Research laboratories and small workshops want a robot that works on the same bench as people, without a fence. They need a seven-axis collaborative robot arm with a two-finger hand. People will lead it by hand to teach it, lean on it and bump into it. It must feel a push, give way, and be usable by someone who is no robot specialist.

If power fails, the arm must not fall, and a trapped person must be freed without power. Stop circuits, a hand-held enabling device and the network connect at the base. A separate control box supplies the arm through one cable. The arm works indoors in dry rooms, screwed to a bench plate with M8 screws. Users change the hand for tools of their own.

This is a premium instrument. Cost matters, but not at the expense of feel. The maker builds precision electromechanical machines. The volume justifies tooling for large parts, but all assembly is done by hand at benches, so units must be testable before they go into the arm.

| Item | Target or limit |
|---|---|
| Volume | 2,000 a year |
| Payload at the tool flange, on top of the hand | 3 kg |
| Reach, shoulder to tool flange | at least 750 mm |
| Turn about the base | at least 300° |
| Speed of every joint | at least 120°/s |
| Push at the tool flange that it must feel | 10 N |
| Sinking of the flange when power fails at rest | at most 30 mm |
| Mass with hand | at most 21 kg |
| Foot on the bench, without plugs | at most 250 x 210 mm |
| Hand opening | at least 70 mm |
| Grip force, continuous, each finger | at least 60 N |
| Supply | 48 V DC, 150 W on average |
| Protection | IP30 |
| Tool interface | ISO 9409-1-50-4-M6 |

---

## Reach sets the torques

I take 316 mm from shoulder to elbow and 384 mm from elbow to wrist. The elbow axis stands 82.5 mm in front of both lines. Fully folded, the two tubes then lie 2 x 82.5 = 165 mm apart. They are 110 mm across, so they pass each other; without the offset they would meet.

Stretched, the arm reaches √(316² + 82.5²) + √(384² + 82.5²) + √(88² + 107²) = 327 + 393 + 138 = 858 mm to the flange.

The shoulder is the worst gravity case:

- payload: 3 x 9.81 x 0.858 = 25 Nm
- hand: 0.73 x 9.81 x 0.90 = 6 Nm
- links: about 11.4 kg centred 0.40 m out, 45 Nm (estimate)

That makes about 76 Nm. The wrist needs only a tenth of this, so I use two sizes of drive.

## Feeling a push of 10 N

| Choice | Alternative | Why it loses |
|---|---|---|
| A drive on each axis | motors in the base, with belts | most runs must cross a roll axis, and their stretch lies between motor and link |
| Torque sensor after the gear | reading motor current | the motor gives 0.67 x 160 = 107 Nm, the joint 80; the 27 Nm lost equal 31 N at the flange |
| Links as two half shells | closed castings | no solid core can be drawn out of a bent neck |
| Locking bolt with slip clutch | spring-loaded friction brake | holding 0.5 Nm on the same friction faces takes 0.5 / (2 x 0.15 x 0.01225) = 136 N, which the coil must overcome; the bolt's spring has 0.73 N |

## One drive, two sizes, one exception

Each drive stacks torque sensor, crossed roller bearing, strain wave gear, frameless motor, brake and driver board round a hollow shaft.

| Axes | Needed, 3 kg at the flange | Rated / peak | Motor speed |
|---|---|---|---|
| 1 | acceleration only | 80 / 87 Nm | 25 rpm x 160 = 4,000 of 4,200 rpm |
| 2 | 76 Nm | 80 / 87 Nm | same |
| 3, 4 | about 42 and 34 Nm | 80 / 87 Nm | same |
| 5, 6 | about 7 Nm | 7.7 / 12 Nm | 30 rpm x 100 = 3,000 of 3,300 rpm |
| 7 | little, with the load on its axis | 7.7 / 12 Nm | same |

The needs include estimated link weights. The large gear takes 123 Nm repeatedly, the small one 19 Nm.

Axis 5 needs little torque, but forearm, wrist and payload overhang it. It keeps the small motor and gear, and gets a 60 x 71 mm bearing in place of a 40 x 51 one. Its sensor spokes are 3 wide and 10 deep; those of the small sensor are 4 by 6. Against joint torque the sections are alike (10 x 3²/6 = 15 mm³ against 6 x 4²/6 = 16), so the signal stays. Against tilting, the section doubles from 24 to 50 mm³.

## Staying up without power

A spring drops a bolt with a 5 mm nose between the three arms of a star on the rotor. The rotor turns less than 120° before an arm meets it, which is 0.75° at a large joint and 1.2° at a small one. At full stretch the flange sinks by up to 11 mm from the shoulder, 7 from the elbow and 3 from the wrist until the bolts catch. The clutches then slip further.

A hard catch could overload the gear, so the star is only clamped by a wave spring. In a large drive it slips at 2 x 0.15 x 200 N x 0.01225 m x 160 = 118 Nm. That lies above the 87 Nm peak and below the gear's momentary limit of 204 Nm. Without friction, the slip adds 11 x 76 / (118 - 76) = 20 mm from the shoulder and 5 from elbow and wrist, 46 mm in all. The star must have six narrower arms, which halves this to 23 mm; their strength and the bolt's time to drop between them have to be worked out. Clutch friction of 0.12 in place of 0.15 would make it 37 mm, so each drive's slip is measured on the bench, and a low one gets a stiffer clutch spring before it goes into the arm. How far a moving arm runs on has to be worked out too.

Each bolt has a knob. A hooked key reaches those of axes 1 to 3, 5 and 7 through 7 mm holes, and those of axes 4 and 6 lie under lids. Turned against its clutch, axis 5 or 7 would take 18 Nm, too much for a rescue. IP30 keeps out anything of 2.5 mm, so silicone plugs close the holes; a fingernail under the head pulls them out. Links 1 and 2 share their shells, so two of the seven holes lead to no bolt. A lifted bolt lets the arm fall on whoever is trapped, so someone must first take its weight, up to 76 / 0.858 = 89 N at the flange; warnings printed by the other five holes and on the lids of axes 4 and 6 must say so.

## Shells that carry the arm

The shells are both skin and structure. With a 3.5 mm wall, a 110 mm tube has a section modulus of about 30,000 mm³, so 80 Nm gives under 3 MPa. Casting and stiffness set the wall.

On links 1 to 5 the die opens 14° off the barrel's axis, and ribs and bosses follow that pull. Two dowel sleeves locate the halves, and their seats are the datum for all machining. Radial screws hold the drives' rings. On the 98 mm rings a key takes the torque, without gear friction the clutch's 118 Nm: 118 / 0.049 = 2,410 N on 24 mm², or 100 MPa; A380 yields at about 160.

## Wires through turning joints

Loose, fine-stranded PTFE wires run through each hollow shaft and twist; there are no slip rings. Two AWG20 pairs carry 5 A each behind a 10 A fuse, and the average is 150 / 48 = 3.1 A. On axes 1 and 3 the twist spreads over 158 mm, or 166 / 0.158 = 1,050° a metre. On axis 7 it reaches 1,300°.

## A hand on one screw

One spindle with right- and left-hand threads moves both fingers, so their thrusts cancel inside it. A 39 mNm motor through 51/17 teeth and a 2 mm lead, at 38% efficiency, gives 0.039 x 3 x 2π / 0.002 x 0.38 = 140 N, or 70 N a finger. Two 6 mm rods guide the carriages. The thread climbs at 7.3° and friction of 0.15 locks it up to 8.8°, so without power the fingers stay shut on a caught hand; the spindle needs a knob, whose place has to be worked out.

## Pieces and how they are made

| Pieces | Material | Process | What it asks of the shape |
|---|---|---|---|
| Base and link shells | aluminium A380 | die casting, machined seats, paint, printed warnings | draft, bosses along the pull |
| Caps, lids, bezel, hand shells | PC-ABS | injection moulding, warnings printed on two lids | even walls, hidden gates |
| Grip, cable holders | PA6-GF30 | injection moulding | draft, rounded rib roots |
| Forearm bumper | TPU | injection moulding | parting along its edge |
| Buttons; fingertips | silicone; NBR | pressed in moulds | can be peeled off the core |
| Gear and motor housings, flange body | aluminium 6061-T6 | turning, milling, drilling | seats in few chuckings |
| Torque sensors | aluminium 7075-T6 | turning, milling | R4.5 in the windows |
| Output flanges | 42CrMo4 | turning | bearing and cup seats in one chucking |
| Brake stars | 42CrMo4 | stamping, hardening | flat, 1.5 mm |
| Hand frame, carriages | aluminium 6061-T6 | sawn bar, milling | straight sections |

Motors, gears, bearings, seals, solenoids, encoder rings, sockets, hole plugs and the twin screw are bought.

## Building from the bench upward

Each drive is built on its own, and its torque sensor is calibrated before it goes in. Drive 1 goes into the base. For each of links 1 to 5, the inner shell is screwed to the last drive, the next drive is laid in, the wires are plugged, and the outer shell closes the link. Plugs then close its release holes. The elbow caps snap on, and the wrist follows the same idea. Flange body, grip and hand come last. For service, lids unsnap and the forearm window's cover peels off.

## Check against the brief

| Target | Verdict |
|---|---|
| 2,000 a year | dies and moulds suit it; assembly hours not costed |
| 3 kg payload | not shown at the flange face: 76 of 80 Nm and 7 of 7.7 rest on estimated link weights, which must be worked out, and the large gear's average torque limit checked; missed as a continuous load in the fingers |
| Reach | met, 858 mm |
| Base turn | met, 332° |
| Joint speed | met, 150 and 180°/s |
| 10 N push | missed at full stretch, where a push toward the shoulder turns no joint, so the controller must keep the elbow bent; otherwise to be tested |
| Sinking | missed: 21 mm until the bolts catch, and up to 25 mm of slip in the clutches |
| Mass | met, 18.7 kg |
| Foot | met, 226 x 190 mm, and 240 long over the rear socket; four M8 holes |
| Opening | met, 80 mm |
| Grip force | 70 N on an estimated efficiency; to be tested |
| 48 V, 150 W | voltage met; power is an estimate, to be tested |
| IP30 | missed: the fingers' slot is open; it needs bellows that fold beside the fingers, whose room has to be worked out |
| Tool interface | met: four M6 on 50 mm, 31.5 mm centring, 6 mm pin; two screws and a plug free the hand |
| Cost | not costed |
| Sockets at the base | met: supply, stop, enabling device, network; the stops' performance level has to be worked out |
| People beside it | contact forces to be measured and speeds set by them; ease of use to be tried |
| Freeing without power | missed: the hand lacks its spindle knob and the arm its release key; force to turn released joints to be measured |

These weak spots remain:

- With 3 kg in the fingertips, load and hand alone put 3 x 9.81 x 0.228 + 0.73 x 9.81 x 0.18 = 8.0 Nm on axis 5 or 6 in the worst pose. That is above the rated 7.7 Nm, so such poses must be brief. Does the buyer accept that? If not, axes 5 and 6 need a larger gear.
- At full stretch the shoulder has about 11 Nm left for acceleration; how briskly it can start has to be worked out.
- The wires' twist is more than a jacketed robot cable bears, and needs a life test.

The model that follows has none of these changes yet:

- holding up its release: stars, bellows, printed warnings, release key and spindle knob
- waiting for the buyer: gears of axes 5 and 6

design.py (build123d, millimetres) builds the pieces and their assembly, and ends with product, the parts list, where each made piece names the folder of its shop programs. Its other words: bodies: what moves as one, the first standing still; joins: how the copies of a body hold; joints: a tree, each at 0 in the pose drawn; stops: copies that meet at the end of a range; couples: gears, screws, belts and cables; springs: their two ends; order: each copy with the way it comes from, and how far; show: about six seconds of the product at work; stands: false if it is held, hung or bolted down; mounted: what a wall, door or bench holds; yearly: how many are made in a year; spec: the ratings, loads, sizes and flows of such a product; drives: what moves each axis; tools: tool points with their payload; harnesses: wires and cables with their ends, holds and runs, cut to length. Part 1 of 4:

FILE: design.py
"""Seven-axis collaborative arm with a torque sensor in every joint, and its two-finger hand."""
import math
from bisect import bisect
from functools import cache
from itertools import accumulate
from types import SimpleNamespace
from typing import NamedTuple

from build123d import *


# ---------------------------------------------------------------- axes
SHOULDER_HEIGHT = 333
UPPER_ARM = 316
ELBOW_OFFSET = 82.5
FOREARM = 384
WRIST_OFFSET = 88
FLANGE_DROP = 107
HAND_TURN = -45
POSE = (-49, -2, -10, -107, 3, 117, 45)
LIMITS = ((-166, 166), (-101, 101), (-166, 166), (-176, -4), (-166, 166), (-1, 215), (-166, 166))      # kept by the controller

# ---------------------------------------------------------------- links
BASE_HEIGHT = 140
SHOULDER_LEG = SHOULDER_HEIGHT - BASE_HEIGHT
ELBOW_LEG = UPPER_ARM - SHOULDER_LEG
FOREARM_LEG = FOREARM - ELBOW_LEG
ARM_R = 55
DRUM_R = 48
TOWER_R = 44
DRUM_FACE = 44                      # from the wrist centre to the gap of axis 6
TOWER_FOOT = 52                     # from axis 6 down to the gap of axis 7
GAP = 0.5                           # each link ends this far from the middle of a joint's gap
SEAM = 0.15                         # each half shell ends this far from the parting

# ---------------------------------------------------------------- fits and fasteners
PILOT_PLAY = 0.04                   # off the spigot's diameter
GLUE_PLAY = 0.06
RUN_PLAY = 0.06
RING_PLAY = 0.04                    # off a drive's rings, in the links' seats
PRESS = 0.01                        # k5 under a ball bearing
TIGHT = 0.04                        # of pressed bushes and nuts
SNUG = 0.02                         # of steel pressed on steel, and of keys
TUBE_GRIP = 0.04                    # of the cable tubes' ends, whose thin walls give
LEAD_IN = 0.5
EDGE_BREAK = 0.3                    # of cut edges that a hand meets
GATE_FLAT = 0.5                     # off the rim of a moulding that lies in a recess
REAMER_SPARE = 0.5                  # a blind hole is drilled this much deeper than it is reamed
TAP_LEAD = 2                        # pitches of thread past a screw's end in an output flange
PITCH = {2: 0.4, 2.5: 0.45, 3: 0.5, 4: 0.7, 5: 0.8, 6: 1, 8: 1, 12: 1, 20: 1}
CLEARANCE = {2: 2.4, 2.5: 2.9, 3: 3.4, 4: 4.5, 5: 5.5, 6: 6.6, 8: 9}
CAP_HEAD = {2: (3.8, 1.5), 2.5: (4.5, 2), 3: (5.5, 2.5), 4: (7, 3), 5: (8.5, 4), 6: (10, 5)}     # ISO 4762: head, key
SUNK_HEAD = 2.24                    # ISO 10642: head over thread
BOARD_T = 1.6
PEG_D = 3                           # Molex Micro-Fit 3.0 headers

# ================================================================ sculpted bodies
# A sculpted link is a blend of tubes, barrels and scoops. Each is given as the distance from its surface; the link is lofted through sections of the blend.
def sin(a):
    return math.sin(math.radians(a))


def cos(a):
    return math.cos(math.radians(a))


def tan(a):
    return math.tan(math.radians(a))


def polar(r, a):
    return r * cos(a), r * sin(a)


def ease(t):
    t = min(max(t, 0), 1)
    return t * t * (3 - 2 * t)


def blended(a, b, width):
    """Two bodies joined with a fillet."""
    h = max(width - abs(a - b), 0) / width if width else 0
    return min(a, b) - h ** 3 * width / 6


def trimmed(a, b, width):
    """What two bodies share, with a rounded edge."""
    return -blended(-a, -b, width)


def bent_tube(side, across, up, bend_r, angle):
    """Distance from a centre line that rises, and at up = 0 bends toward side by angle; and the way along it."""
    turn = math.degrees(math.atan2(up, bend_r - side))
    if up <= 0:
        return math.hypot(side, across), up
    if turn < angle:
        return math.hypot(math.hypot(bend_r - side, up) - bend_r, across), bend_r * math.radians(turn)
    return math.hypot((bend_r - side) * cos(angle) + up * sin(angle) - bend_r, across), bend_r * math.radians(angle) + up * cos(angle) - (bend_r - side) * sin(angle)


SCOOP_WRAP = 0.25


def scoop(across, y, down, depth, r, slope, width):
    """The hollow in which the next link swings: a floor at y = depth, and a cone that passes radius r at y = 0."""
    return blended(depth - y, (r - math.hypot(across * SCOOP_WRAP, down)) * cos(slope) - y * sin(slope), width)


def surface_point(form, start, way, wall):
    t = 0
    for _ in range(60):
        inside = -form(start[0] + t * way[0], start[1] + t * way[1], start[2] + t * way[2]) - wall
        t += inside
        if abs(inside) < 1e-4:
            break
    return t


def outline_of(form, plane, wall, count):
    """The closed outline that a plane cuts from a form, a wall's thickness under its surface."""
    centre, half = plane.origin, []
    for way in (plane.x_dir, plane.y_dir):
        ahead, behind = (surface_point(form, tuple(centre), tuple(way * s), wall) for s in (1, -1))
        centre += way * (ahead - behind) / 2
        half.append(way * (ahead + behind) / 2)

    def point(angle):
        way = (half[0] * cos(angle) + half[1] * sin(angle)).normalized()
        return centre + way * surface_point(form, tuple(centre), tuple(way), wall)

    rough = [point(360 * k / count) for k in range(count + 1)]
    run = [0, *accumulate((b - a).length for a, b in zip(rough, rough[1:]))]
    spots = [(bisect(run, s := run[-1] * k / count) - 1, s) for k in range(count)]
    points = [point(360 / count * (i + (s - run[i]) / (run[i + 1] - run[i]))) for i, s in spots]
    points, quarter = points * 2, count // 4
    heading = lambda k: ((points[k + 1] - points[k - 1]) * 8 - (points[k + 2] - points[k - 2])) / 12
    return Wire([Edge.make_spline(points[k:k + quarter + 1], [heading(k), heading(k + quarter) * 0.99], parameters=list(range(quarter + 1)), scale=False)
                 for k in range(count // 8, count, quarter)])


def faired(rows, steps):
    """Rows at even steps on the smooth curve that the given rows steer."""
    rows = [[2 * a - b for a, b in zip(*rows[:2])], *rows, [2 * b - a for a, b in zip(*rows[-2:])]]
    out = []
    for k in range((len(rows) - 3) * steps + 1):
        i = min(k // steps, len(rows) - 4)
        t = k / steps - i
        weights = ((1 - t) ** 3, 3 * t ** 3 - 6 * t * t + 4, 1 + 3 * t * (1 + t - t * t), t ** 3)
        out.append([sum(w * v for w, v in zip(weights, column)) / 6 for column in zip(*rows[i:i + 4])])
    return out


@cache
def sculpted(form, rungs, wall=0, steps=3, count=48):
    """Loft through the sections of a form. A rung (x, y, z, x, y, z, swing) spans a section from side to side; swing turns the section about Y."""
    planes = []
    for row in faired(rungs, steps):
        a, b = Vector(*row[:3]), Vector(*row[3:6])
        planes.append(Plane((a + b) / 2, x_dir=b - a, z_dir=Vector(cos(row[6]), 0, -sin(row[6])).cross(b - a)))
    return Solid.make_loft([outline_of(form, plane, wall, count) for plane in planes])


def rung(y0, r0, y1, r1, swing=0, x=0):
    """A rung whose ends lie r0 and r1 from the barrel's axis, down a neck that is swung from the vertical."""
    return (x - r0 * sin(swing), y0, -r0 * cos(swing), x - r1 * sin(swing), y1, -r1 * cos(swing), swing)


# Links 1 to 5 are drawn with the barrel along +Y and the leg along -Z.
SHOULDER_DOME = 129
SHOULDER_NECK = dict(start=125, bend_r=125, angle=47)
SHOULDER_SCOOP = dict(depth=15, r=90, slope=22, width=26)
SHOULDER_RUNGS = tuple(rung(*r) for r in (
    (-55, 232, 55, 232), (-55, 196, 55, 196), (-55, 162, 55, 165), (-55, 135, 55, 141), (-48, 113, 55, 122), (-25, 100, 59, 104), (0, 88, 68, 84), (13, 75, 88, 60),
    (16, 66, 118, 30), (14, 60, 127, -12), (11, 57, 102, -48), (8, 55, 62, -55), (4, 55, 28, -55), (-4, 55, 0, -55), (-18, 55, -18, -55), (-36, 55, -36, -55)))


def shoulder_form(x, y, z):
    centre = SHOULDER_DOME - ARM_R
    tube, _ = bent_tube(y, x, z + SHOULDER_NECK["start"], SHOULDER_NECK["bend_r"], SHOULDER_NECK["angle"])
    past = max((y - centre) * sin(SHOULDER_NECK["angle"]) + z * cos(SHOULDER_NECK["angle"]) + 12, 0)
    neck = trimmed(math.hypot(tube, past) - ARM_R, scoop(x, y, z, **SHOULDER_SCOOP), 22)
    barrel = math.hypot(x, z, max(y - centre, 0)) - ARM_R
    return blended(neck, barrel, 14 * ease((20 - z) / 55))


ELBOW_DECK = 62                     # the face that the cap sits on
ELBOW_NECK = dict(bend_r=72, angle=50)
ELBOW_SCOOP = dict(depth=14, r=80, slope=24, width=20)
ELBOW_RUNGS = (*(rung(-55, r, 55, r, 0, -ELBOW_OFFSET) for r in (160, 138, 120)), (-82, -54, -103, -82, 55, -103, 8), (-79, -52, -84, -79, 55, -84, 22),
               (-72, -35, -68, -72, 55, -68, 37), *(rung(*r, ELBOW_NECK["angle"]) for r in (
                   (-10, 85, 57, 86), (7, 75, 60, 72), (12, 68, 64, 58), (13, 64, 68, 43), (12, 61, 70, 18), (10, 58, 70, -18), (8, 56, 66, -48), (6, 55, 42, -55), (3, 55, 18, -55),
                   (-4, 55, -2, -55), (-16, 55, -16, -55), (-32, 55, -32, -55))))


def elbow_form(x, y, z):
    bend_r, angle = ELBOW_NECK["bend_r"], ELBOW_NECK["angle"]
    start = ELBOW_OFFSET / tan(angle) + bend_r * tan(angle / 2)
    down = -x * sin(angle) - z * cos(angle)
    tube, _ = bent_tube(x + ELBOW_OFFSET, y - 12 * ease((108 - down) / 85), z + start, bend_r, angle)
    neck = trimmed(math.hypot(tube, max(15 - down, 0)) - ARM_R, scoop(x * cos(angle) - z * sin(angle), y, down, **ELBOW_SCOOP), 26)
    barrel = trimmed(math.hypot(x, z) - ARM_R - blended(0, 30 - y, 12) * tan(3.5), y - ELBOW_DECK - 11, 22)
    return blended(neck, barrel, 17 * ease((10 + down) / 55))


FOREARM_DOME = 130
FOREARM_NECK = dict(start=246, bend_r=170, angle=22, waist_r=46, slim=0.18)
FOREARM_SCOOP = dict(depth=51, r=156, slope=38, width=46)
FOREARM_FLAT = 42                   # from the neck's centre line to the flat that holds the side cover
FOREARM_RUNGS = tuple(rung(*r) for r in (
    (-55, 298, 55, 298), (-55, 262, 55, 262), (-55, 230, 55, 232), (-48, 200, 58, 206), (-24, 177, 62, 184), (4, 154, 68, 162), (30, 130, 74, 140), (47, 106, 84, 116),
    (51, 82, 95, 90), (51, 64, 106, 64), (50, 54, 120, 36), (48, 50, 130, 2), (46, 49, 118, -34), (44, 48, 90, -48), (42, 48, 64, -48), (37, 48, 42, -48), (27, 48, 27, -48), (12, 48, 12, -48)))
FOREARM_CONE = dict(y=103, slope=44, crown_r=75)


def forearm_barrel(r, y):
    cone = (r - DRUM_R) * cos(FOREARM_CONE["slope"]) + (y - FOREARM_CONE["y"]) * sin(FOREARM_CONE["slope"])
    crown = math.hypot(r, max(y - FOREARM_DOME + FOREARM_CONE["crown_r"], 0)) - FOREARM_CONE["crown_r"]
    return trimmed(r - DRUM_R - blended(0, 66 - y, 6) * tan(1.2), trimmed(cone, crown, 8), 16)


def forearm_form(x, y, z):
    bend_r, angle, up = FOREARM_NECK["bend_r"], FOREARM_NECK["angle"], z + FOREARM_NECK["start"]
    tube, along = bent_tube(y, x * (1 + FOREARM_NECK["slim"] * ease((up - 20) / 140)), up, bend_r, angle)
    radius = ARM_R + (FOREARM_NECK["waist_r"] - ARM_R) * ease(along / 150)
    flat = bend_r - (bend_r - y) * cos(angle) - up * sin(angle) - FOREARM_FLAT - max(105 - along, 0) ** 2 / 330
    neck = trimmed(trimmed(math.hypot(tube, max(z + 20, 0)) - radius, flat, 5), scoop(x, y, z, **FOREARM_SCOOP), 20)
    return blended(neck, forearm_barrel(math.hypot(x, z), y), 12 * ease(-z / 45))


# The base is drawn as it stands, its front toward +X.
BASE_FOOT_R = 72
BASE_TAIL = 154
TAIL_HALF = 74
TAIL_TOP = dict(x=-55, z=103, slope=21)
TAIL_DRAFT = 3
TAIL_TAPER = 6
BASE_RUNGS = tuple((x, -60, z, x, 60, z, tip) for x, z, tip in (
    (-40, -30, 0), (-40, -4, 4), (-40, 24, 11), (-40, 48, 16), (-38, 66, 18), (-30, 80, 18), (-20, 92, 17), (-10, 104, 15), (-2, 116, 12), (0, 130, 8), (0, 146, 3), (0, 164, 0)))


def base_form(x, y, z):
    rise = (BASE_HEIGHT - z) / BASE_HEIGHT
    column = math.hypot(x, y) - ARM_R - 3 * rise - (BASE_FOOT_R - ARM_R - 3) * ease(rise * 0.85) / ease(0.85)
    walls = trimmed((abs(y) - TAIL_HALF) * cos(TAIL_TAPER) - x * sin(TAIL_TAPER), -x - BASE_TAIL, 40) + z * tan(TAIL_DRAFT)
    top = (z - TAIL_TOP["z"]) * cos(TAIL_TOP["slope"]) - (x - TAIL_TOP["x"]) * sin(TAIL_TOP["slope"]) + y * y / 280
    tail = trimmed(trimmed(walls, top, 26), x - 14 + z * tan(2 * TAIL_DRAFT), 24)
    return blended(column, tail, 16 * ease((BASE_HEIGHT + 4 - z) / 30))


# ================================================================ sketches and holes
def outline(points):
    """Closed outline for the current sketch. A third number rounds that corner; a list of points is a smooth curve from the point before it."""
    with BuildLine() as line:
        here = points[0][:2]
        for step in [*points[1:], points[0]]:
            to = step[-1] if isinstance(step, list) else step[:2]
            if isinstance(step, list):
                Spline(here, *step)
            elif math.dist(here, to) > 1e-6:
                Line(here, to)
            here = to
    face = Face(line.wire())
    for x, y, r in (p for p in points if not isinstance(p, list) and len(p) == 3):
        face = face.fillet_2d(r, [face.vertices().sort_by_distance((x, y, 0))[0]])
    return face if face.normal_at().Z > 0 else -face


def turned(points, plane=Plane.XY):
    """A body turned about the plane's normal from an outline of (radius, height)."""
    with BuildPart() as body:
        with BuildSketch(Plane(plane.origin, plane.x_dir, -plane.y_dir)):
            add(outline(points))
        revolve(axis=Axis(plane.origin, plane.z_dir))
    return body.part


def prism(points, plane, depth, taper=0):
    with BuildPart() as body:
        with BuildSketch(plane):
            add(outline(points))
        extrude(amount=depth, taper=taper)
    return body.part


def along_y(y, x=0, z=0, way=1):
    return Plane((x, y, z), (1, 0, 0), (0, way, 0))


def spun(points):
    """Adds to the current part an outline of (radius, height), revolved about Z."""
    revolve(Plane.XZ * outline(points), Axis.Z)


def ring(bore, outside, z0, z1):
    return [(bore / 2, z0), (outside / 2, z0), (outside / 2, z1), (bore / 2, z1)]


def chamfered(points):
    """An outline in which each corner that has a third number is chamfered by that much."""
    out = []
    for before, p, after in zip([points[-1], *points], points, [*points[1:], points[0]]):
        toward = lambda q: tuple(a + (b - a) * p[2] / math.dist(p[:2], q[:2]) for a, b in zip(p[:2], q[:2]))
        out += [toward(before), toward(after)] if len(p) == 3 else [p]
    return out


def gate_flat(rim):
    """Cuts a flat on the current part's rim toward +X, which keeps the gate's vestige off the wall of its recess."""
    split(bisect_by=Plane((rim - GATE_FLAT, 0, 0), z_dir=(cos(2), 0, sin(2))), keep=Keep.BOTTOM)


class Bore(NamedTuple):
    """A drilled, reamed or tapped hole, or the seat of a head or a sleeve, from at along a direction. sink: the countersink's diameter; well: how far that goes on outward, above at."""
    at: tuple
    along: tuple
    d: float
    depth: float
    kind: str = "drill"
    blind: bool = False
    sink: float = 0
    well: float = 0


UP, DOWN = (0, 0, 1), (0, 0, -1)


def bolt_circle(pcd, count, z, first=0):
    return [(*polar(pcd / 2, first + 360 * k / count), z) for k in range(count)]


def clear_holes(places, along, m, depth, sunk=False, well=0):
    return [Bore(tuple(at), tuple(along), CLEARANCE[m], depth, sink=round(SUNK_HEAD * m, 2) * sunk, well=well) for at in places]


def tapped_holes(places, along, m, depth, blind=False):
    return [Bore(tuple(at), tuple(along), m, depth, "tap", blind) for at in places]


def bore_body(hole):
    r, out = hole.d / 2, 0.6 if abs(hole.along[2]) < 0.999 else 0
    flare = min(hole.well, 0.5)
    mouth = [(hole.sink / 2 + flare, -hole.well), (hole.sink / 2 + flare, -flare), (r, hole.sink / 2 - r)] if hole.sink else [(r, -out)]
    less, spare = (PITCH[hole.d], 3 * PITCH[hole.d]) if hole.kind == "tap" else (0.2, REAMER_SPARE)
    core, deeper = (hole.d - less) / 2, hole.depth + spare
    floor = [(core, hole.depth), (core, deeper), (0, deeper + core * tan(31))] if hole.blind else [(0, hole.depth + core * tan(31) * (hole.kind == "sleeve"))]
    return turned([(0, mouth[0][1]), *mouth, (r, hole.depth), *floor], Plane(hole.at, z_dir=hole.along))


def drill(holes):
    """Cuts the holes in the current part."""
    add([bore_body(hole) for hole in holes], mode=Mode.SUBTRACT)


# ================================================================ drive units
# A drive is drawn along Z: z = 0 is the joint's gap, the output lies above it and the motor below.
RING_SCREW_Z = 10                   # radial screws stand this far to each side of the gap
RING_END = 17
LEG_SCREWS = {1: (35, -35), -1: (145, -145)}        # by half shell: 1 outer, -1 inner
BARREL_SCREWS = {1: LEG_SCREWS[1], -1: (105, -105)}
CROOK_SCREW = 65                    # at the elbow one screw stands here, where a straight driver passes the other link's neck
RING_HOLES = LEG_SCREWS[1] + LEG_SCREWS[-1] + BARREL_SCREWS[-1]
RING_KEY = SimpleNamespace(width=5, length=12, sunk=2.8, way=4.3, cutter=4)     # DIN 6885 B; it takes the torque of a ring of 98 off the screws: 87 Nm give 75 MPa on its flank
HOUSING_TOP = -1.5
CLAMP_TOP = 3.5
CLAMP_GAP = 0.3                     # stays open under both clamps, so that they press the output bearing's rings at any width within its tolerance
SEAL_T = 3
SENSOR_Z = 4.5
RELIEF = 0.5                        # of air under a torque sensor's spokes, and under its board's copper
PILOT_H = 3
CUP_STAND = 3                       # from the output bearing to the gear's cup
SPLINE_SEAT = 2.5
HUB_SCREWS = 6
CAM_SCREWS = 4
PLATE_T = 5
PLATE_SPIGOT = 1.2
WAVE_T = 1
ROTOR_SPACER = SimpleNamespace(play=0.1, outside=23)        # it bears on the inner ring of a 6804
LEAD_HOLE = 7
LINER_T, LINER_SLIT = 0.25, 0.3
STAR = SimpleNamespace(t=1.5, bore=22, play=0.25, root=18.6, tip=24.2, arms=3, width=40, flank_r=2.6, hole=2, hole_r=20, hole_angle=8)
# The star is held by friction between a wave spring and its sleeve's collar. It slips at 118 Nm of joint torque (small: 18), above the peak and under the gear's limit of 204 (31).
CLUTCH = SimpleNamespace(d=27, collar=1)
BRAKE = SimpleNamespace(r=21.5, nose=5, nose_length=2.6, journal=6, bore=6.5, stroke=2.2, coil=12, height=15, pole=10, shim=0.2, spring=3.5, pocket=4, screws=17, foot=1.5, tail=2.5)
BOLT_GUIDE = SimpleNamespace(d=9, collar=10, collar_t=1.5)
KNOB = SimpleNamespace(d=6.5, t=2, neck=4, gap=1.2, z=BRAKE.height + BRAKE.stroke)      # the release key hooks into the gap under its head
MOTOR_RIB = SimpleNamespace(width=7, fillet=6.5, screw=(3, 12))
TUBE_SEAL = 2                       # its radial height
BOARD_R = 34
BOARD_GAP = 9
BOARD_BORE = 15
SPACER_PCD = 60
MOTOR_PLUG_ANGLE = 60
DRIVER_PEGS = SimpleNamespace(link=(-3.5, 25.3), tube=(-2.7, -24), motor=polar(21, MOTOR_PLUG_ANGLE))
TWIN_PEGS = 4.7                     # the header of eight poles has two
ENCODER = SimpleNamespace(disc=29, t=1.7, stand=1.3, r=11.24)       # a disc on each side of the board, 0.4 over its chip
GAUGE_BOARD = SimpleNamespace(width=22, depth=17, screws=16, edge=3, span=12)       # span: between the two lands that it rests on
FOIL = SimpleNamespace(t=0.3, pitch=1.6, pads_y=-12.2, tab=2)
SPOKE_FILLET = 4.5
ANCHOR = SimpleNamespace(post=7.4, height=10, t=2, arm=18, width=4, floor=2, well=4.9)
BUNDLE_R = 2.1                      # of the wires through a joint
SADDLE = SimpleNamespace(height=7.5, t=3, side=(-9, 14), tongue=2, lean=0.3, top=12, tie_z=9.3, lifts={7: 24})       # lifts: by axis, the spacer that it stands on
MAST = SimpleNamespace(tongue=2.8, notch=3, tie_z=53, axes=(1, 3, 5))


def drive_sizes(**given):
    """The given sizes of a drive, and the heights that follow from them."""
    d = SimpleNamespace(**given)
    d.roller_z = -d.roller[2]
    d.disc_z = d.roller_z - d.disc_t
    d.cup_z = d.roller_z - CUP_STAND
    d.spline_back = d.cup_z - d.gear_length
    d.spline_front = d.spline_back + d.spline_t
    d.cam_back = d.spline_back + 0.2
    d.flange_back = d.cam_back - d.shaft_flange[1]
    d.bearing_front = d.flange_back - 0.7
    d.bearing_back = d.bearing_front - d.front_bearing[2]
    d.boss_back = d.bearing_back - 1
    d.wall_back = d.bearing_front - 3
    d.stack_front = d.wall_back - 1 - d.winding
    d.stack_back = d.stack_front - d.stack
    d.star_front = d.stack_back - d.winding - 1.5
    d.plate_front = d.star_front - STAR.t - 1.5
    d.plate_back = d.plate_front - PLATE_T
    d.rear_front = d.plate_front - 1 - WAVE_T
    d.rear_back = d.rear_front - d.rear_bearing[2]
    d.shaft_end = d.plate_back - BOARD_GAP + ENCODER.stand + ENCODER.t
    d.tube_end = d.plate_back - BOARD_GAP - BOARD_T - ENCODER.stand - ENCODER.t
    d.shaft_bore = d.tube + 2
    d.tube_seat = d.tube - 0.2
    d.sleeve_bore = d.rear_bearing[0] + 0.5
    d.rear_turn = 180 / d.tie_bolts     # the ribs, the board's spacers and the motor's leads stand midway between the tie bolts
    d.keyed = d.ring_screw == LARGE_SIZES["ring_screw"]
    d.hub_top = SENSOR_Z + d.hub_t
    d.anchor_r = d.ring / 2 - 5
    d.gauge_r = d.ring / 2 - 5.5
    return d


LARGE_SIZES = dict(
    name="Large", ring_name="Large", ring=98, ring_screw=4, rim=9, hub=52, hub_t=8, spoke=8, hub_pcd=40, hub_screw=(5, 14), pilot=24, dowel=(3, 10), dowel_r=22.5,
    roller=(60, 76, 8), seal=(64, 71), clamp=94, clamp_pcd=85, clamp_screws=(6, 0), disc_t=3, disc_pcd=54, disc_screw=(3, 8), disc_screws=(6, 15), skirt=92, web=0,
    boss=40, boss_t=3, cup_bore=20, cup_pcd=30, cup_screw=(4, 12), cup_screws=12, cup=62.4, ratio=160, gear_length=17, spline=85, spline_t=7, tie_bolts=12, tie_pcd=79, tie_bolt=(3, 16),
    cam_bore=20, cam_web=3, cam_pcd=30, cam_screw=(3, 8), shaft_flange=(37, 5), front_bearing=(20, 32, 7), rear_bearing=(17, 26, 5), tube=12,
    stator=69, stack=13, winding=4.5, winding_bore=44, rotor=41, rotor_bore=19, motor_tube=73, ribs=4, plate=86)
SMALL_SIZES = dict(
    name="Small", ring_name="Small", ring=76, ring_screw=3, rim=8, hub=36, hub_t=6, spoke=4, hub_pcd=28, hub_screw=(3, 10), pilot=16, dowel=(2, 8), dowel_r=15.5,
    roller=(40, 51, 5), seal=(42, 48), clamp=72, clamp_pcd=62, clamp_screws=(4, 45), disc_t=3, disc_pcd=34.4, disc_screw=(3, 8), disc_screws=(3, 90), skirt=70, web=0,
    boss=26, boss_t=2, cup_bore=13, cup_pcd=20, cup_screw=(2.5, 8), cup_screws=6, cup=35.6, ratio=100, gear_length=11, spline=64, spline_t=4.5, tie_bolts=6, tie_pcd=58, tie_bolt=(2.5, 45),
    cam_bore=17, cam_web=4, cam_flats=16, cam_screw=None, shaft_flange=(23, 3.5), front_bearing=(17, 26, 5), rear_bearing=(15, 24, 5), tube=10,
    stator=50, stack=10, winding=3.5, winding_bore=33, rotor=30, rotor_bore=16, motor_tube=54, ribs=0, plate=67)
# Axis 5 has the small motor and gear, but forearm, wrist and payload overhang it: it has a large drive's rings, a wide bearing and deep spokes
WIDE_SIZES = dict(
    ring_name="Forearm", ring=98, ring_screw=4, rim=9, hub=48, hub_t=10, spoke=3, hub_pcd=40, hub_screw=(3, 14), dowel=(3, 10), dowel_r=20,
    roller=(60, 71, 5), seal=(62, 68), clamp=88, clamp_pcd=79, clamp_screws=(6, 0), disc_t=2.5, disc_pcd=54, disc_screw=(3, 6), disc_screws=(6, 15), web=6)
LARGE = drive_sizes(**LARGE_SIZES)
SMALL = drive_sizes(**SMALL_SIZES)
WIDE = drive_sizes(**SMALL_SIZES | WIDE_SIZES)
DRIVES = (LARGE, LARGE, LARGE, LARGE, WIDE, SMALL, SMALL)


def radial_threads(d, z, depth, blind):
    angles = RING_HOLES + (math.copysign(CROOK_SCREW, z),) * (d is LARGE)
    return [Bore((*polar(d.ring / 2, a), z), (*polar(-1, a), 0), d.ring_screw, depth, "tap", blind) for a in angles]


def key_seat(d):
    """The floor of the keyway in a ring, X along the axis."""
    return Plane((d.ring / 2 - RING_KEY.sunk, 0, 0), UP, (1, 0, 0))


def ring_keyway(d):
    """Cuts the keyway in the current part."""
    if d.keyed:
        with Locations(key_seat(d)):
            Box(2 * RING_END + 2, RING_KEY.width, RING_KEY.width, align=(Align.CENTER, Align.CENTER, Align.MIN), mode=Mode.SUBTRACT)


def gear_housing_profile(d):
    outside, mouth = (d.ring - RING_PLAY) / 2, d.spline_front - SPLINE_SEAT
    skirt = [(d.skirt / 2, -RING_END), (d.skirt / 2, mouth, LEAD_IN)] if mouth < -RING_END else []
    floor = d.spline_front + d.web
    web = [(SMALL.seal[1] / 2, d.spline_front, 0.3), (SMALL.seal[1] / 2, floor, 0.3)] if d.web else []      # takes the tie bolts of a gear that is smaller than the bearing
    return chamfered([(d.roller[1] / 2, HOUSING_TOP, LEAD_IN), (outside, HOUSING_TOP, LEAD_IN), (outside, -RING_END, 0.3), *skirt, (d.spline / 2, mouth, LEAD_IN),
                      (d.spline / 2, d.spline_front), *web, (d.seal[1] / 2, floor), (d.seal[1] / 2, d.roller_z), (d.roller[1] / 2, d.roller_z)])


def clamp_screw_places(d, z):
    return bolt_circle(d.clamp_pcd, d.clamp_screws[0], z, d.clamp_screws[1])


def gear_housing_holes(d):
    return (tapped_holes(clamp_screw_places(d, HOUSING_TOP), DOWN, 3, 6, True) + tapped_holes(bolt_circle(d.tie_pcd, d.tie_bolts, d.spline_front), UP, d.tie_bolt[0], d.web or 8, not d.web)
            + radial_threads(d, -RING_SCREW_Z, 2 * d.ring_screw, True))


def make_gear_housing(d):
    """Holds the output bearing and the toothed ring; the link's shells are screwed to its rim."""
    with BuildPart() as housing:
        spun(gear_housing_profile(d))
        ring_keyway(d)
        drill(gear_housing_holes(d))
    return housing.part


def clamp_ring_profile(d):
    foot = HOUSING_TOP + CLAMP_GAP
    return chamfered([(d.seal[1] / 2, CLAMP_TOP, LEAD_IN), (d.clamp / 2, CLAMP_TOP, LEAD_IN), (d.clamp / 2, foot, 0.3), (d.roller[1] / 2, foot, 0.3), (d.roller[1] / 2, 0), (d.seal[1] / 2, 0)])


def clamp_ring_holes(d):
    return clear_holes(clamp_screw_places(d, CLAMP_TOP), DOWN, 3, CLAMP_TOP - HOUSING_TOP, sunk=True)


def make_clamp_ring(d):
    """Clamps the output bearing's outer ring and carries the lip seal."""
    with BuildPart() as clamp:
        spun(clamp_ring_profile(d))
        drill(clamp_ring_holes(d))
    return clamp.part


def output_flange_profile(d):
    top, bottom, pilot, nose, seat = SENSOR_Z + PILOT_H, d.cup_z - d.boss_t, (d.pilot - PILOT_PLAY) / 2, (d.cup_bore - PILOT_PLAY) / 2, d.roller[0] / 2
    return chamfered([(d.tube / 2 - 1, top, 1.5), (pilot, top, LEAD_IN), (pilot, SENSOR_Z), (d.hub / 2, SENSOR_Z), (d.hub / 2, SENSOR_Z - RELIEF),
                      (d.seal[0] / 2, SENSOR_Z - RELIEF, 0.8), (d.seal[0] / 2, 0), (seat, 0), (seat, d.roller_z + CLAMP_GAP, LEAD_IN),
                      (d.boss / 2, d.roller_z + CLAMP_GAP), (d.boss / 2, d.cup_z, 0.3), (nose, d.cup_z), (nose, bottom, 0.3), (d.tube_seat / 2, bottom, 0.3), (d.tube_seat / 2, 0), (d.tube / 2 - 1, 0)])


def cup_screw_places(d, z):
    return bolt_circle(d.cup_pcd, d.cup_screws, z, 180 / d.cup_screws)


def dowel_place(d, z):
    return (*polar(d.dowel_r, 180 / HUB_SCREWS), z)


def disc_screw_places(d, z):
    return bolt_circle(d.disc_pcd, d.disc_screws[0], z, d.disc_screws[1])


def output_flange_holes(d):
    under, depth = d.roller_z + CLAMP_GAP, lambda m, length, grip: length - grip + TAP_LEAD * PITCH[m]
    return (tapped_holes(bolt_circle(d.hub_pcd, HUB_SCREWS, SENSOR_Z), DOWN, d.hub_screw[0], depth(*d.hub_screw, d.hub_t), True)
            + tapped_holes(cup_screw_places(d, d.cup_z), UP, d.cup_screw[0], depth(*d.cup_screw, d.boss_t), True)
            + tapped_holes(disc_screw_places(d, under), UP, d.disc_screw[0], depth(*d.disc_screw, under - d.disc_z), True)
            + [Bore(dowel_place(d, SENSOR_Z), DOWN, d.dowel[0], d.dowel[1] / 2 + 0.3, "ream", True)])


def make_output_flange(d):
    """Runs in the crossed roller bearing, between the gear's cup and the torque sensor, of which it touches only the hub."""
    with BuildPart() as flange:
        spun(output_flange_profile(d))
        drill(output_flange_holes(d))
    return flange.part


def clamp_disc_profile(d):
    return chamfered([(*p, 0.3) for p in ring(d.boss + 0.2, d.roller[0] + 4, d.disc_z, d.roller_z)])


def clamp_disc_holes(d):
    return clear_holes(disc_screw_places(d, d.disc_z), UP, d.disc_screw[0], d.disc_t, sunk=True)


def make_clamp_disc(d):
    """Clamps the output bearing's inner ring with screws of its own; the gear's cup sits on the flange's boss inside it."""
    with BuildPart() as disc:
        spun(clamp_disc_profile(d))
        drill(clamp_disc_holes(d))
    return disc.part


def torque_sensor_profile(d):
    outside, inside = (d.ring - RING_PLAY) / 2, d.ring / 2 - d.rim
    return chamfered([(d.pilot / 2, d.hub_top, LEAD_IN), (inside, d.hub_top), (inside, RING_END, 0.3), (outside, RING_END, 0.3), (outside, SENSOR_Z, LEAD_IN), (d.pilot / 2, SENSOR_Z, LEAD_IN)])


def sensor_windows(d):
    with BuildSketch() as windows:
        Circle(d.ring / 2 - d.rim)
        Circle(d.hub / 2, mode=Mode.SUBTRACT)
        Rectangle(d.ring, d.spoke, mode=Mode.SUBTRACT)
        Rectangle(d.spoke, d.ring, mode=Mode.SUBTRACT)
        fillet(windows.vertices(), SPOKE_FILLET)
    return windows.sketch


def gauge_screw_places(d, z):
    return [(d.gauge_r, side * GAUGE_BOARD.screws / 2, z) for side in (1, -1)]


def torque_sensor_holes(d):
    return (clear_holes(bolt_circle(d.hub_pcd, HUB_SCREWS, d.hub_top), DOWN, d.hub_screw[0], d.hub_t) + [Bore(dowel_place(d, d.hub_top), DOWN, d.dowel[0], d.hub_t, "ream")]
            + tapped_holes(gauge_screw_places(d, RING_END), DOWN, 2, 5.5, True) + tapped_holes([(-d.anchor_r, 0, RING_END)], DOWN, 2.5, 7, True)
            + radial_threads(d, RING_SCREW_Z, d.rim + 0.5, False))


def make_torque_sensor(d):
    """Hub and rim, joined by four gauged spokes; the next link's shells are screwed to the rim."""
    with BuildPart() as sensor:
        spun(torque_sensor_profile(d))
        extrude(sensor_windows(d), RING_END, mode=Mode.SUBTRACT)
        with BuildSketch(Plane((d.gauge_r, 0, RING_END))):
            Rectangle(2 * d.rim, GAUGE_BOARD.span)
        extrude(amount=-RELIEF, mode=Mode.SUBTRACT)
        ring_keyway(d)
        drill(torque_sensor_holes(d))
    return sensor.part


def motor_foot(d):
    """The rear face of the motor housing's flange."""
    return d.spline_back - 3


def motor_tube_end(d):
    return d.plate_front - PLATE_SPIGOT * bool(d.ribs)


def motor_housing_profile(d):
    lip, foot, end, seat, stator = d.spline_back + 1.5, motor_foot(d), motor_tube_end(d), d.front_bearing[1] / 2, (d.stator + GLUE_PLAY) / 2
    tube = d.plate / 2 if d.ribs else (d.motor_tube - PILOT_PLAY) / 2
    return chamfered([(seat, d.bearing_front, LEAD_IN), (d.cup / 2 + 1, d.bearing_front), (d.cup / 2 + 1, d.spline_back), (d.spline / 2, d.spline_back), (d.spline / 2, lip, 0.3),
                      (d.skirt / 2, lip, LEAD_IN), (d.skirt / 2, foot, LEAD_IN), (tube, foot), (tube, end, 0.3), (stator, end, 0.3),
                      (stator, d.stack_front), (stator - 1, d.stack_front), (stator - 1, d.wall_back), (seat + 2.5, d.wall_back), (seat + 2.5, d.boss_back),
                      (seat - 1.5, d.boss_back), (seat - 1.5, d.bearing_back), (seat, d.bearing_back)])


def ribbed_outline(d, turn=0):
    """The motor tube with its ribs, and the bearing plate with its ears. The tie bolts and their key pass between them."""
    with BuildSketch() as ribbed:
        with PolarLocations(0, d.ribs, turn):
            Rectangle(d.skirt / 2, MOTOR_RIB.width, align=(Align.MIN, Align.CENTER))
        Circle(d.motor_tube / 2)
        fillet([v for v in ribbed.vertices() if abs(math.hypot(v.X, v.Y) - d.motor_tube / 2) < 0.01 and abs(v.Y) > 1], MOTOR_RIB.fillet)
    return ribbed.sketch.face()


def between_ribs(d, z0, z1, turn=0):
    """Cuts the current part down to the ribbed outline."""
    if d.ribs:
        with BuildSketch(Plane.XY.offset(z0)) as waste:
            Circle(d.ring / 2)
            add(ribbed_outline(d, turn), mode=Mode.SUBTRACT)
        extrude(waste.sketch, z1 - z0, mode=Mode.SUBTRACT)


def plate_screw_places(d, z, turn=0):
    """In the ribs; a motor without ribs has its plate under the tie bolts, close beside the tube."""
    return bolt_circle(d.tie_pcd, d.ribs, z, turn) if d.ribs else bolt_circle(d.tie_pcd, d.tie_bolts, z, turn + d.rear_turn)


def lead_hole(d):
    angle = d.rear_turn - MOTOR_PLUG_ANGLE
    return Bore((*polar(d.motor_tube / 2, angle), d.stack_back - d.winding / 2), (*polar(-1, angle), 0), LEAD_HOLE, (d.motor_tube - d.stator) / 2 + 0.5)


def motor_housing_holes(d):
    ribs = tapped_holes(plate_screw_places(d, motor_tube_end(d), d.rear_turn), UP, MOTOR_RIB.screw[0], 9, True) if d.ribs else []
    return clear_holes(bolt_circle(d.tie_pcd, d.tie_bolts, d.spline_back), DOWN, d.tie_bolt[0], d.spline_back - motor_foot(d)) + ribs + [lead_hole(d)]


def make_motor_housing(d):
    """Holds the stator and the front bearing. The twelve tie bolts of a large drive bear on its flange, right over the toothed ring: 3.3 kN each, 225 MPa under the head."""
    with BuildPart() as housing:
        spun(motor_housing_profile(d))
        between_ribs(d, motor_tube_end(d), motor_foot(d), d.rear_turn)
        drill(motor_housing_holes(d))
    return housing.part


def motor_shaft_profile(d):
    nose, pilot, flange, seal = d.cam_back + d.cam_web, (d.cam_bore - PILOT_PLAY) / 2, d.shaft_flange[0] / 2, d.tube / 2 + TUBE_SEAL
    front, middle, sleeve, rear = (d.front_bearing[0] + PRESS) / 2, (d.rotor_bore - GLUE_PLAY) / 2, (d.sleeve_bore + SNUG) / 2, (d.rear_bearing[0] + PRESS) / 2
    return chamfered([(seal, nose, 0.3), (pilot, nose, 0.3), (pilot, d.cam_back), (flange, d.cam_back, 0.3), (flange, d.flange_back, 0.3), (front + 1.2, d.flange_back),
                      (front + 1.2, d.bearing_front), (front, d.bearing_front), (front, d.stack_front, 0.2), (middle, d.stack_front), (middle, d.stack_back), (sleeve, d.stack_back),
                      (sleeve, d.rear_front + 0.8), (rear, d.rear_front + 0.2), (rear, d.shaft_end, 0.3), (d.shaft_bore / 2, d.shaft_end, 0.3), (d.shaft_bore / 2, nose - SEAL_T), (seal, nose - SEAL_T)])


def motor_shaft_holes(d):
    return tapped_holes(bolt_circle(d.cam_pcd, CAM_SCREWS, d.cam_back), DOWN, d.cam_screw[0], d.shaft_flange[1])


def make_motor_shaft(d):
    """A large cam is screwed to its flange. A small one is bonded on the nose, and driven by two flats."""
    with BuildPart() as shaft:
        spun(motor_shaft_profile(d))
        if d.cam_screw:
            drill(motor_shaft_holes(d))
        else:
            with BuildSketch(Plane.XY.offset(d.cam_back)):
                Circle(d.cam_bore)
                Rectangle(d.cam_bore + 1, d.cam_flats - GLUE_PLAY, mode=Mode.SUBTRACT)
            extrude(amount=d.cam_web, mode=Mode.SUBTRACT)
    return shaft.part


def rotor_spacer_profile():
    return chamfered([(*p, 0.15) for p in ring(LARGE.front_bearing[0] + ROTOR_SPACER.play, ROTOR_SPACER.outside, LARGE.stack_front, LARGE.bearing_back)])


def make_rotor_spacer():
    """Between a large drive's rotor and its front bearing. It holds the shaft against the cam's pull into the cup; in a small drive the wave spring does."""
    with BuildPart() as spacer:
        spun(rotor_spacer_profile())
    return spacer.part


def star_sleeve_profile(d):
    bore, seat, nose, face = d.sleeve_bore / 2, (STAR.bore - STAR.play) / 2, d.sleeve_bore / 2 + 1, d.star_front - STAR.t
    return chamfered([(bore, d.stack_back, 0.2), (seat, d.stack_back, 0.3), (seat, face), (CLUTCH.d / 2, face, 0.2), (CLUTCH.d / 2, face - CLUTCH.collar, 0.2), (nose, face - CLUTCH.collar),
                      (nose, d.rear_front, 0.15), (bore, d.rear_front, 0.15)])


def make_star_sleeve(d):
    """Pressed on the shaft up to the rotor, which sets the clutch spring's length; its nose is the rear bearing's shoulder."""
    with BuildPart() as sleeve:
        spun(star_sleeve_profile(d))
    return sleeve.part


def make_brake_star():
    """Three arms with hollow flanks; two holes let each arm give when it strikes the bolt."""
    with BuildPart() as star:
        with BuildSketch() as blank:
            with PolarLocations(0, STAR.arms):
                Polygon((0, 0), polar(2 * STAR.tip, -STAR.width / 2), polar(2 * STAR.tip, STAR.width / 2), align=None)
            Circle(STAR.tip, mode=Mode.INTERSECT)
            Circle(STAR.root)
            corners = lambda r: [v for v in blank.vertices() if abs(math.hypot(v.X, v.Y) - r) < 0.01 and abs(v.Y) > 1]
            fillet(corners(STAR.root), STAR.flank_r)
            fillet(corners(STAR.tip), 0.8)
            Circle(STAR.bore / 2, mode=Mode.SUBTRACT)
            for side in (1, -1):
                with PolarLocations(STAR.hole_r, STAR.arms, side * STAR.hole_angle):
                    Circle(STAR.hole / 2, mode=Mode.SUBTRACT)
        extrude(amount=STAR.t)
    return star.part


# The bearing plate and what it carries are drawn from the plate's rear face, with Z pointing away from the motor.
SPACERS = [at[:2] for at in bolt_circle(SPACER_PCD, 3, 0)]
SOLENOID_SCREWS = [(-BRAKE.r, side * BRAKE.screws / 2) for side in (1, -1)]


def bearing_plate_profile(d):
    """A spigot centres it in a ribbed tube, a rim round a plain one."""
    outside, spigot, seat, rim = d.plate / 2, (d.stator - PILOT_PLAY) / 2, d.rear_bearing[1] / 2, -PLATE_T - PLATE_SPIGOT
    pilot = ([(outside, PLATE_SPIGOT - PLATE_T, LEAD_IN), (spigot, PLATE_SPIGOT - PLATE_T), (spigot, -PLATE_T, 0.3)] if d.ribs
             else [(outside, rim, LEAD_IN), (d.motor_tube / 2, rim), (d.motor_tube / 2, -PLATE_T)])
    return chamfered([(seat, 2, 0.3), (seat + 2, 2, 0.3), (seat + 2, 0), (outside, 0, LEAD_IN), *pilot, (seat - 1.5, -PLATE_T), (seat - 1.5, 1 - PLATE_T), (seat, 1 - PLATE_T)])


def bearing_plate_holes(d):
    return (clear_holes(plate_screw_places(d, 0), DOWN, d.tie_bolt[0], PLATE_T + PLATE_SPIGOT * (-1 if d.ribs else 1))
            + tapped_holes([(*p, 0) for p in SPACERS], DOWN, 2.5, PLATE_T + PLATE_SPIGOT * (not d.ribs))
            + tapped_holes([(*p, 0) for p in SOLENOID_SCREWS], DOWN, 2, PLATE_T) + [Bore((-BRAKE.r, 0, 0), DOWN, BOLT_GUIDE.d, PLATE_T, "ream")])


def make_bearing_plate(d):
    """Carries the rear bearing and the brake bolt's guide, and holds the solenoid and the driver board."""
    with BuildPart() as plate:
        spun(bearing_plate_profile(d))
        between_ribs(d, -PLATE_T, 0)
        drill(bearing_plate_holes(d))
    return plate.part


def bolt_guide_profile():
    g, bore = BOLT_GUIDE, BRAKE.journal / 2
    seat, collar = (g.d + SNUG) / 2, (g.collar - PILOT_PLAY) / 2
    return chamfered([(bore, g.collar_t), (collar, g.collar_t, 0.2), (collar, 0), (seat, 0), (seat, 0.1 - PLATE_T, 0.3), (bore, 0.1 - PLATE_T)])


def make_bolt_guide():
    """The bolt's only bearing, and with its collar the solenoid's pilot. A blow of 2.4 kN presses its edge with 380 MPa."""
    with BuildPart() as guide:
        spun(bolt_guide_profile())
    return guide.part


def brake_bolt_profile():
    b = BRAKE
    nose, body, tail, shoulder, top = b.nose / 2, (b.journal - RUN_PLAY) / 2, (b.tail + SNUG) / 2, b.pole - b.shim, KNOB.z + KNOB.gap + KNOB.t
    tip = -PLATE_T - 1
    return chamfered([(0, top), (tail, top, 0.2), (tail, shoulder), (body, shoulder, 0.1), (body, tip + b.nose_length), (nose, tip + b.nose_length - body + nose), (nose, tip, 0.3), (0, tip)])


def make_brake_bolt():
    """The solenoid's armature, drawn withdrawn, with 0.28 of air round it in the pot. It is kept softer than the star, which strikes only its nose: that is 0.5 clear of the guide all round,
    so a mark on it cannot jam. The motor takes the star's arm off it before it is lifted."""
    with BuildPart() as bolt:
        spun(brake_bolt_profile())
    return bolt.part


def release_knob_profile():
    k, bore = KNOB, BRAKE.tail / 2
    return chamfered([(bore, 0), (k.neck / 2, 0), (k.neck / 2, k.gap), (k.d / 2, k.gap, 0.3), (k.d / 2, k.gap + k.t, 0.3), (bore, k.gap + k.t)])


def make_release_knob():
    """Lifts the brake bolt by hand when there is no power; its neck ends the bolt's drop on the pot."""
    with BuildPart() as knob:
        spun(release_knob_profile())
    return knob.part


# 0.19 N/mm: 0.3 N with the bolt dropped, eight times its weight, and 0.73 N withdrawn. The coil gets 48 V for 0.1 s and pulls 0.95 N over the stroke (0.6 when hot); a mean of 12 V holds with 2 N.
BRAKE_SPRING = dict(wire=0.25, outer=BRAKE.spring, active_coils=6, free_length=8, fitted_length=BRAKE.pocket + BRAKE.shim)


def make_brake_spring():     # drawn as the tube that its coils fill
    with BuildPart() as spring:
        spun(ring(BRAKE.spring - 2 * BRAKE_SPRING["wire"], BRAKE.spring, 0, BRAKE_SPRING["fitted_length"]))
    return spring.part


def post_well(height):
    """The hole of a cable holder's screw, and the well of its head."""
    a = ANCHOR
    return turned([(0, 0), (CLEARANCE[2.5] / 2, 0), (CLEARANCE[2.5] / 2, a.floor), (a.well / 2, a.floor), (a.well / 2 + (height - a.floor) * tan(1), height), (0, height)])


def screw_post(height):
    """Adds to the current part the post by which a cable holder is screwed down."""
    spun([(0, 0), (ANCHOR.post / 2, 0), (ANCHOR.post / 2 + 0.2, height), (0, height)])
    add(post_well(height), mode=Mode.SUBTRACT)


def make_cable_anchor():
    """A post with a bar, to which the wires are tied on a joint's output."""
    a, half = ANCHOR, ANCHOR.width / 2
    with BuildPart() as anchor:
        with BuildSketch(Plane.XY.offset(a.height - a.t)):
            add(outline([(0, -half), (0, half), (-a.arm, half, 1), (-a.arm, -half, 1)]))
        extrude(amount=a.t)
        screw_post(a.height)
    return anchor.part


def make_cable_mast():
    """Takes the anchor's place on the axes that roll: it holds the wires on the axis, far up the next link."""
    m, face, post = MAST, BUNDLE_R - LARGE.anchor_r, -ANCHOR.well / 2
    back, low, high = face + m.tongue, m.tie_z - m.notch / 2, m.tie_z + m.notch / 2
    with BuildPart() as mast:
        with BuildSketch(Plane.XZ):
            add(outline([(post, 1), (post, ANCHOR.height), (post - 2, ANCHOR.height), (back, low - 5, 6), (back, low), (back - 0.8, low), (back - 0.8, high), (back, high),
                         (back, high + 2, 1), (face, high + 2, 1.5), (face, low - 8, 8)]))
        extrude(amount=ANCHOR.width / 2, both=True)
        screw_post(ANCHOR.height)
    return mast.part


SADDLE_FACE = BUNDLE_R - SPACER_PCD / 2


def make_cable_saddle():
    """Over the driver board. Its dovetailed tongue holds the wires on the axis, so that they leave the tube straight and bend only where they no longer twist; the link's wires are tied to its side bar."""
    s, half = SADDLE, ANCHOR.width / 2
    x, y = s.side
    with BuildPart() as saddle:
        for z, front, back, width in ((s.height, 0, s.tongue, ANCHOR.width), (s.top, -0.1, s.tongue - s.lean, ANCHOR.width + 2)):
            with BuildSketch(Plane((SADDLE_FACE + (front + back) / 2, 0, z))):
                RectangleRounded(back - front, width, 0.7)
        loft()
        with BuildSketch(Plane.XY.offset(s.height - s.t)):
            add(outline([(0, -half), (0, half), (x + half, half), (x + half, y - half, 1), (x + 9, y - half, 1), (x + 9, y + half, 1), (x - half, y + half, 2), (x - half, half, 1),
                         (SADDLE_FACE, half, 0.7), (SADDLE_FACE, -half, 0.7)]))
        extrude(amount=s.t)
        screw_post(s.height)
    return saddle.part


def make_driver_board():
    with BuildPart() as board:
        with BuildSketch():
            Circle(BOARD_R)
            Circle(BOARD_BORE / 2, mode=Mode.SUBTRACT)
            with Locations((-BRAKE.r, 0)):
                Circle(BRAKE.coil / 2 + 0.5, mode=Mode.SUBTRACT)
            with Locations(SPACERS):
                Circle(2.7 / 2, mode=Mode.SUBTRACT)
            with Locations(DRIVER_PEGS.motor):
                Circle(PEG_D / 2, mode=Mode.SUBTRACT)
            with Locations(DRIVER_PEGS.link, DRIVER_PEGS.tube), GridLocations(0, TWIN_PEGS, 1, 2):
                Circle(PEG_D / 2, mode=Mode.SUBTRACT)
        extrude(amount=BOARD_T)
    return board.part


def make_gauge_board():
    g = GAUGE_BOARD
    with BuildPart() as board:
        with BuildSketch():
            with Locations((0, g.edge - g.depth / 2)):
                RectangleRounded(g.width, g.depth, g.edge)
            with GridLocations(g.screws, 0, 2, 1):
                Circle(2.2 / 2, mode=Mode.SUBTRACT)
        extrude(amount=BOARD_T)
    return board.part


# ---------------------------------------------------------------- bought parts of a drive
def make_roller_ring(d, outer):
    """One ring of a crossed roller bearing; the rollers are drawn with the inner one."""
    bore, outside, width = d.roller
    pitch, play, v = (bore + outside) / 4, 0.02 if outer else -0.02, width / 5
    with BuildPart() as race:
        spun([((outside if outer else bore) / 2, 0), (pitch + 10 * play, 0), (pitch + 10 * play, v - width / 2 - 9 * play), (pitch + v + play, -width / 2),
              (pitch + 10 * play, -v - width / 2 + 9 * play), (pitch + 10 * play, -width), ((outside if outer else bore) / 2, -width)])
    return race.part


def make_ball_ring(size, outer):
    """One ring of a ball bearing; the balls are drawn with the outer one, as a ridge in the inner one's groove."""
    bore, outside, width = size
    between, groove = (bore + 0.32 * (outside - bore)) / 2 + 0.03 * outer, 0.04 * (outside - bore)
    back = (outside if outer else bore) / 2
    with BuildPart() as race:
        spun([(back, 0), (between, 0), (between, width / 2 - 2 * groove), (between - groove, width / 2 - groove), (between - groove, width / 2 + groove), (between, width / 2 + 2 * groove),
              (between, width), (back, width)])
    return race.part


def make_lip_seal(d):
    shaft, outside = d.seal[0] / 2, d.seal[1] / 2
    with BuildPart() as seal:
        spun([(outside, 0), (outside, SEAL_T), (shaft + 1, SEAL_T), (shaft, 2), (shaft, 1.4), (shaft + 1.3, 2), (outside - 1, 2), (outside - 1, 0)])
    return seal.part

# The gear set is drawn round and without its teeth
def make_flexspline(d):
    r, wall = d.cup / 2, 0.5
    with BuildPart() as cup:
        spun([(d.cup_bore / 2, d.cup_z), (d.boss / 2, d.cup_z), (d.boss / 2, d.cup_z - wall), (r, d.cup_z - wall), (r, d.spline_back), (r - wall, d.spline_back),
              (r - wall, d.cup_z - 2 * wall), (d.boss / 2, d.cup_z - 2 * wall), (d.boss / 2, d.cup_z - d.boss_t), (d.cup_bore / 2, d.cup_z - d.boss_t)])
        drill(clear_holes(cup_screw_places(d, d.cup_z), DOWN, d.cup_screw[0], d.boss_t))
    return cup.part


def make_circular_spline(d):
    with BuildPart() as spline:
        spun(ring(d.cup + 0.2, d.spline, d.spline_back, d.spline_front))
        drill(clear_holes(bolt_circle(d.tie_pcd, d.tie_bolts, d.spline_front), DOWN, d.tie_bolt[0], d.spline_t))
    return spline.part


def make_wave_generator(d):
    """The cam with its flexible bearing, whose bore is 45 in size 25 and 25 in size 14. The small cam has no room for screws, and comes with two flats in its bore."""
    outside, top = d.cup / 2 - 0.6, d.spline_front - 0.3
    with BuildPart() as cam:
        spun(ring(0, 2 * outside, d.cam_back, top))
        with BuildSketch(Plane.XY.offset(d.cam_back)):
            Circle(d.cam_bore / 2)
            if not d.cam_screw:
                Rectangle(d.cam_bore + 1, d.cam_flats, mode=Mode.INTERSECT)
        extrude(amount=d.spline_t, mode=Mode.SUBTRACT)
        if d.cam_screw:
            add(turned(ring(0, d.shaft_flange[0], d.cam_back + d.cam_web, top)), mode=Mode.SUBTRACT)
            drill(clear_holes(bolt_circle(d.cam_pcd, CAM_SCREWS, d.cam_back), UP, d.cam_screw[0], d.cam_web))
    return cam.part


def make_stator(d):
    with BuildPart() as stator:
        spun(ring(d.rotor + 1, d.stator, d.stack_back, d.stack_front))
        spun(ring(d.winding_bore, d.stator - 3, d.stack_back - d.winding, d.stack_front + d.winding))
    return stator.part


def make_rotor(d):
    with BuildPart() as rotor:
        spun(ring(d.rotor_bore, d.rotor, d.stack_back, d.stack_front))
    return rotor.part


def make_wave_spring(d):
    """Drawn flat at its fitted height; free it stands twice as high."""
    with BuildPart() as spring:
        spun(ring(d.rear_bearing[1] - 4, d.rear_bearing[1] - 0.4, 0, WAVE_T))
    return spring.part


def make_clutch_spring(d):
    """Crest to crest with flat ends; drawn as the tube that it fills when fitted."""
    with BuildPart() as spring:
        spun(ring(STAR.bore + 0.5, CLUTCH.d, d.star_front, d.stack_back))
    return spring.part


# The encoder rings have poles 1.28 wide, whose field dies away within a millimetre; the other ring's chip is 3.8 away, behind the board.
def make_motor_magnet_ring(d):
    shaft, face = (d.rear_bearing[0] + GLUE_PLAY) / 2, BOARD_GAP - ENCODER.stand
    with BuildPart() as magnet:
        spun(ring(d.shaft_bore, ENCODER.disc, face - ENCODER.t, face))
        spun(ring(2 * shaft, 2 * shaft + 2.4, 2.5, face - ENCODER.t))
    return magnet.part


def make_output_magnet_ring(d):
    bore, face = d.tube - GLUE_PLAY - TUBE_GRIP, BOARD_GAP + BOARD_T + ENCODER.stand
    with BuildPart() as magnet:
        spun(ring(bore, ENCODER.disc, face, face + ENCODER.t))
        spun(ring(bore, d.shaft_bore, BOARD_GAP, face))
    return magnet.part


def make_tube_seal(d):
    """In the motor shaft's nose; it keeps the gear's grease out of the hollow shaft. The lip is drawn free."""
    tube, lip, outside = d.tube / 2, d.tube / 2 - 0.25, d.tube / 2 + TUBE_SEAL
    with BuildPart() as seal:
        spun([(outside, 0), (outside, SEAL_T), (outside - 0.7, SEAL_T), (outside - 0.7, 1), (tube + 0.9, 1), (tube + 0.4, 2.4), (lip, 2.4), (lip, 1.8), (tube + 0.5, 0)])
    return seal.part


def make_ring_key():
    k = RING_KEY
    with BuildPart() as key:
        Box(k.length, k.width + SNUG, k.width, align=(Align.CENTER, Align.CENTER, Align.MIN))
        chamfer(key.edges().filter_by(Axis.X), 0.2)
    return key.part


def cable_tube_profile(d):
    """Ground tube, turned at both ends for the flange and the magnet ring."""
    r, root, seat, end = d.tube / 2, (d.tube_seat + TUBE_GRIP) / 2, (d.tube - GLUE_PLAY) / 2, d.tube_end
    return chamfered([(r - 1, 0, 0.2), (root, 0, 0.3), (root, d.cup_z - d.boss_t - 1), (r, d.cup_z - d.boss_t - 1.5), (r, end + 5.5), (seat, end + 5.5), (seat, end, 0.15), (r - 1, end, 0.5)])


def make_cable_tube(d):
    """Pressed into the output flange, and held nowhere else: 1 mm of air parts it from the motor shaft. It keeps the wires off that shaft, and brings the output's magnet ring to the board
    within 0.1, or 0.5 degrees. That ring tells which turn the rotor is in (2.25 degrees each in a large drive) and checks it; the rotor's ring gives the fine angle."""
    with BuildPart() as tube:
        spun(cable_tube_profile(d))
    return tube.part


def make_tube_liner(d):
    """Keeps the twisting wires off the metal. Both mouths are flared, so it is slit along its length and rolled tighter to go in; the thinnest wire is twice as wide as the slit."""
    r, top, end, t = (d.tube - GLUE_PLAY) / 2 - 1, SENSOR_Z + PILOT_H, d.tube_end, LINER_T
    with BuildPart() as liner:
        spun([(r + 0.9, end - 0.4 - t), (r + 0.9, end - 0.4), (r, end - 0.4, 0.8), (r, top - 1.5), (r + 1.5, top), (r + 2.5, top), (r + 2.5, top + t), (r + 1.4, top + t), (r - t, top - 1.4),
              (r - t, end - 0.4 - t, 0.8 + t)])
        with Locations((0, 0, end - 1)):
            Box(2 * r, LINER_SLIT, top - end + 2, align=(Align.MIN, Align.CENTER, Align.MIN), mode=Mode.SUBTRACT)
    return liner.part


def make_solenoid():
    b, g = BRAKE, BOLT_GUIDE
    pocket, pilot = b.spring / 2 + 0.15, g.collar_t + 0.1
    with BuildPart() as solenoid:
        with BuildSketch():
            SlotCenterToCenter(b.screws, 5, rotation=90)
        extrude(amount=b.foot)
        spun(ring(0, b.coil, 0, b.height))
        add(turned([(0, 0), (g.collar / 2, 0), (g.collar / 2, pilot), (b.bore / 2, pilot), (b.bore / 2, b.pole), (pocket, b.pole), (pocket, b.pole + b.pocket), (0, b.pole + b.pocket)]), mode=Mode.SUBTRACT)
        drill(clear_holes([(0, y, b.foot) for _, y in SOLENOID_SCREWS], DOWN, 2, b.foot) + clear_holes([(0, 0, b.height)], DOWN, b.tail, b.height - b.pole))
    return solenoid.part


def make_pole_shim():
    """Keeps the bolt off the solenoid's pole, so that the remanence holds it with under 0.05 N."""
    with BuildPart() as shim:
        spun(ring(BRAKE.spring + 0.3, BRAKE.journal, BRAKE.pole - BRAKE.shim, BRAKE.pole))
    return shim.part


def make_gauge_foil(d):
    """Eight strain gauges in two bridges on one flexible circuit. They lie on the spokes' flanks at half height, where a tilting moment strains nothing. The tail is soldered on top of the gauge board."""
    root = math.sqrt((d.hub / 2 + SPOKE_FILLET) ** 2 - (d.spoke / 2 + SPOKE_FILLET) ** 2)
    edge, pads, top = d.gauge_r + GAUGE_BOARD.edge - GAUGE_BOARD.depth - 0.1, d.gauge_r + FOIL.pads_y, RING_END + BOARD_T
    with BuildPart() as foil:
        with BuildSketch(Plane.XY.offset(d.hub_top)):
            Circle(d.hub / 2 + 1.5)
            with PolarLocations(0, 4):
                Rectangle(max(root + FOIL.tab, edge), d.spoke - 1, align=(Align.MIN, Align.CENTER))
            with PolarLocations(root, 4):
                Rectangle(FOIL.tab, d.spoke + 2 * FOIL.t, align=(Align.MIN, Align.CENTER))
            Circle(d.hub / 2 - 0.5, mode=Mode.SUBTRACT)
        extrude(amount=FOIL.t)
        with BuildSketch(Plane.XY.offset(d.hub_top)):
            with PolarLocations(root, 4), GridLocations(0, d.spoke + FOIL.t, 1, 2):
                Rectangle(FOIL.tab, FOIL.t, align=(Align.MIN, Align.CENTER))
        extrude(amount=-d.hub_t / 2 - FOIL.tab / 2)
        add(prism([(edge, d.hub_top), (edge, top), (pads, top), (pads, top + FOIL.t), (edge - FOIL.t, top + FOIL.t), (edge - FOIL.t, d.hub_top)], Plane.XZ.offset(-3 * FOIL.pitch), 6 * FOIL.pitch))
    return foil.part


def make_spacer(length=BOARD_GAP):
    with BuildPart() as spacer:
        spun(ring(2.7, 5, 0, length))
    return spacer.part


# ---------------------------------------------------------------- standard parts
def hex_socket(key, top, depth):
    with BuildSketch(Plane.XY.offset(top)) as hexagon:
        RegularPolygon(key / 2, 6, major_radius=False)
    extrude(hexagon.sketch, -depth, mode=Mode.SUBTRACT)
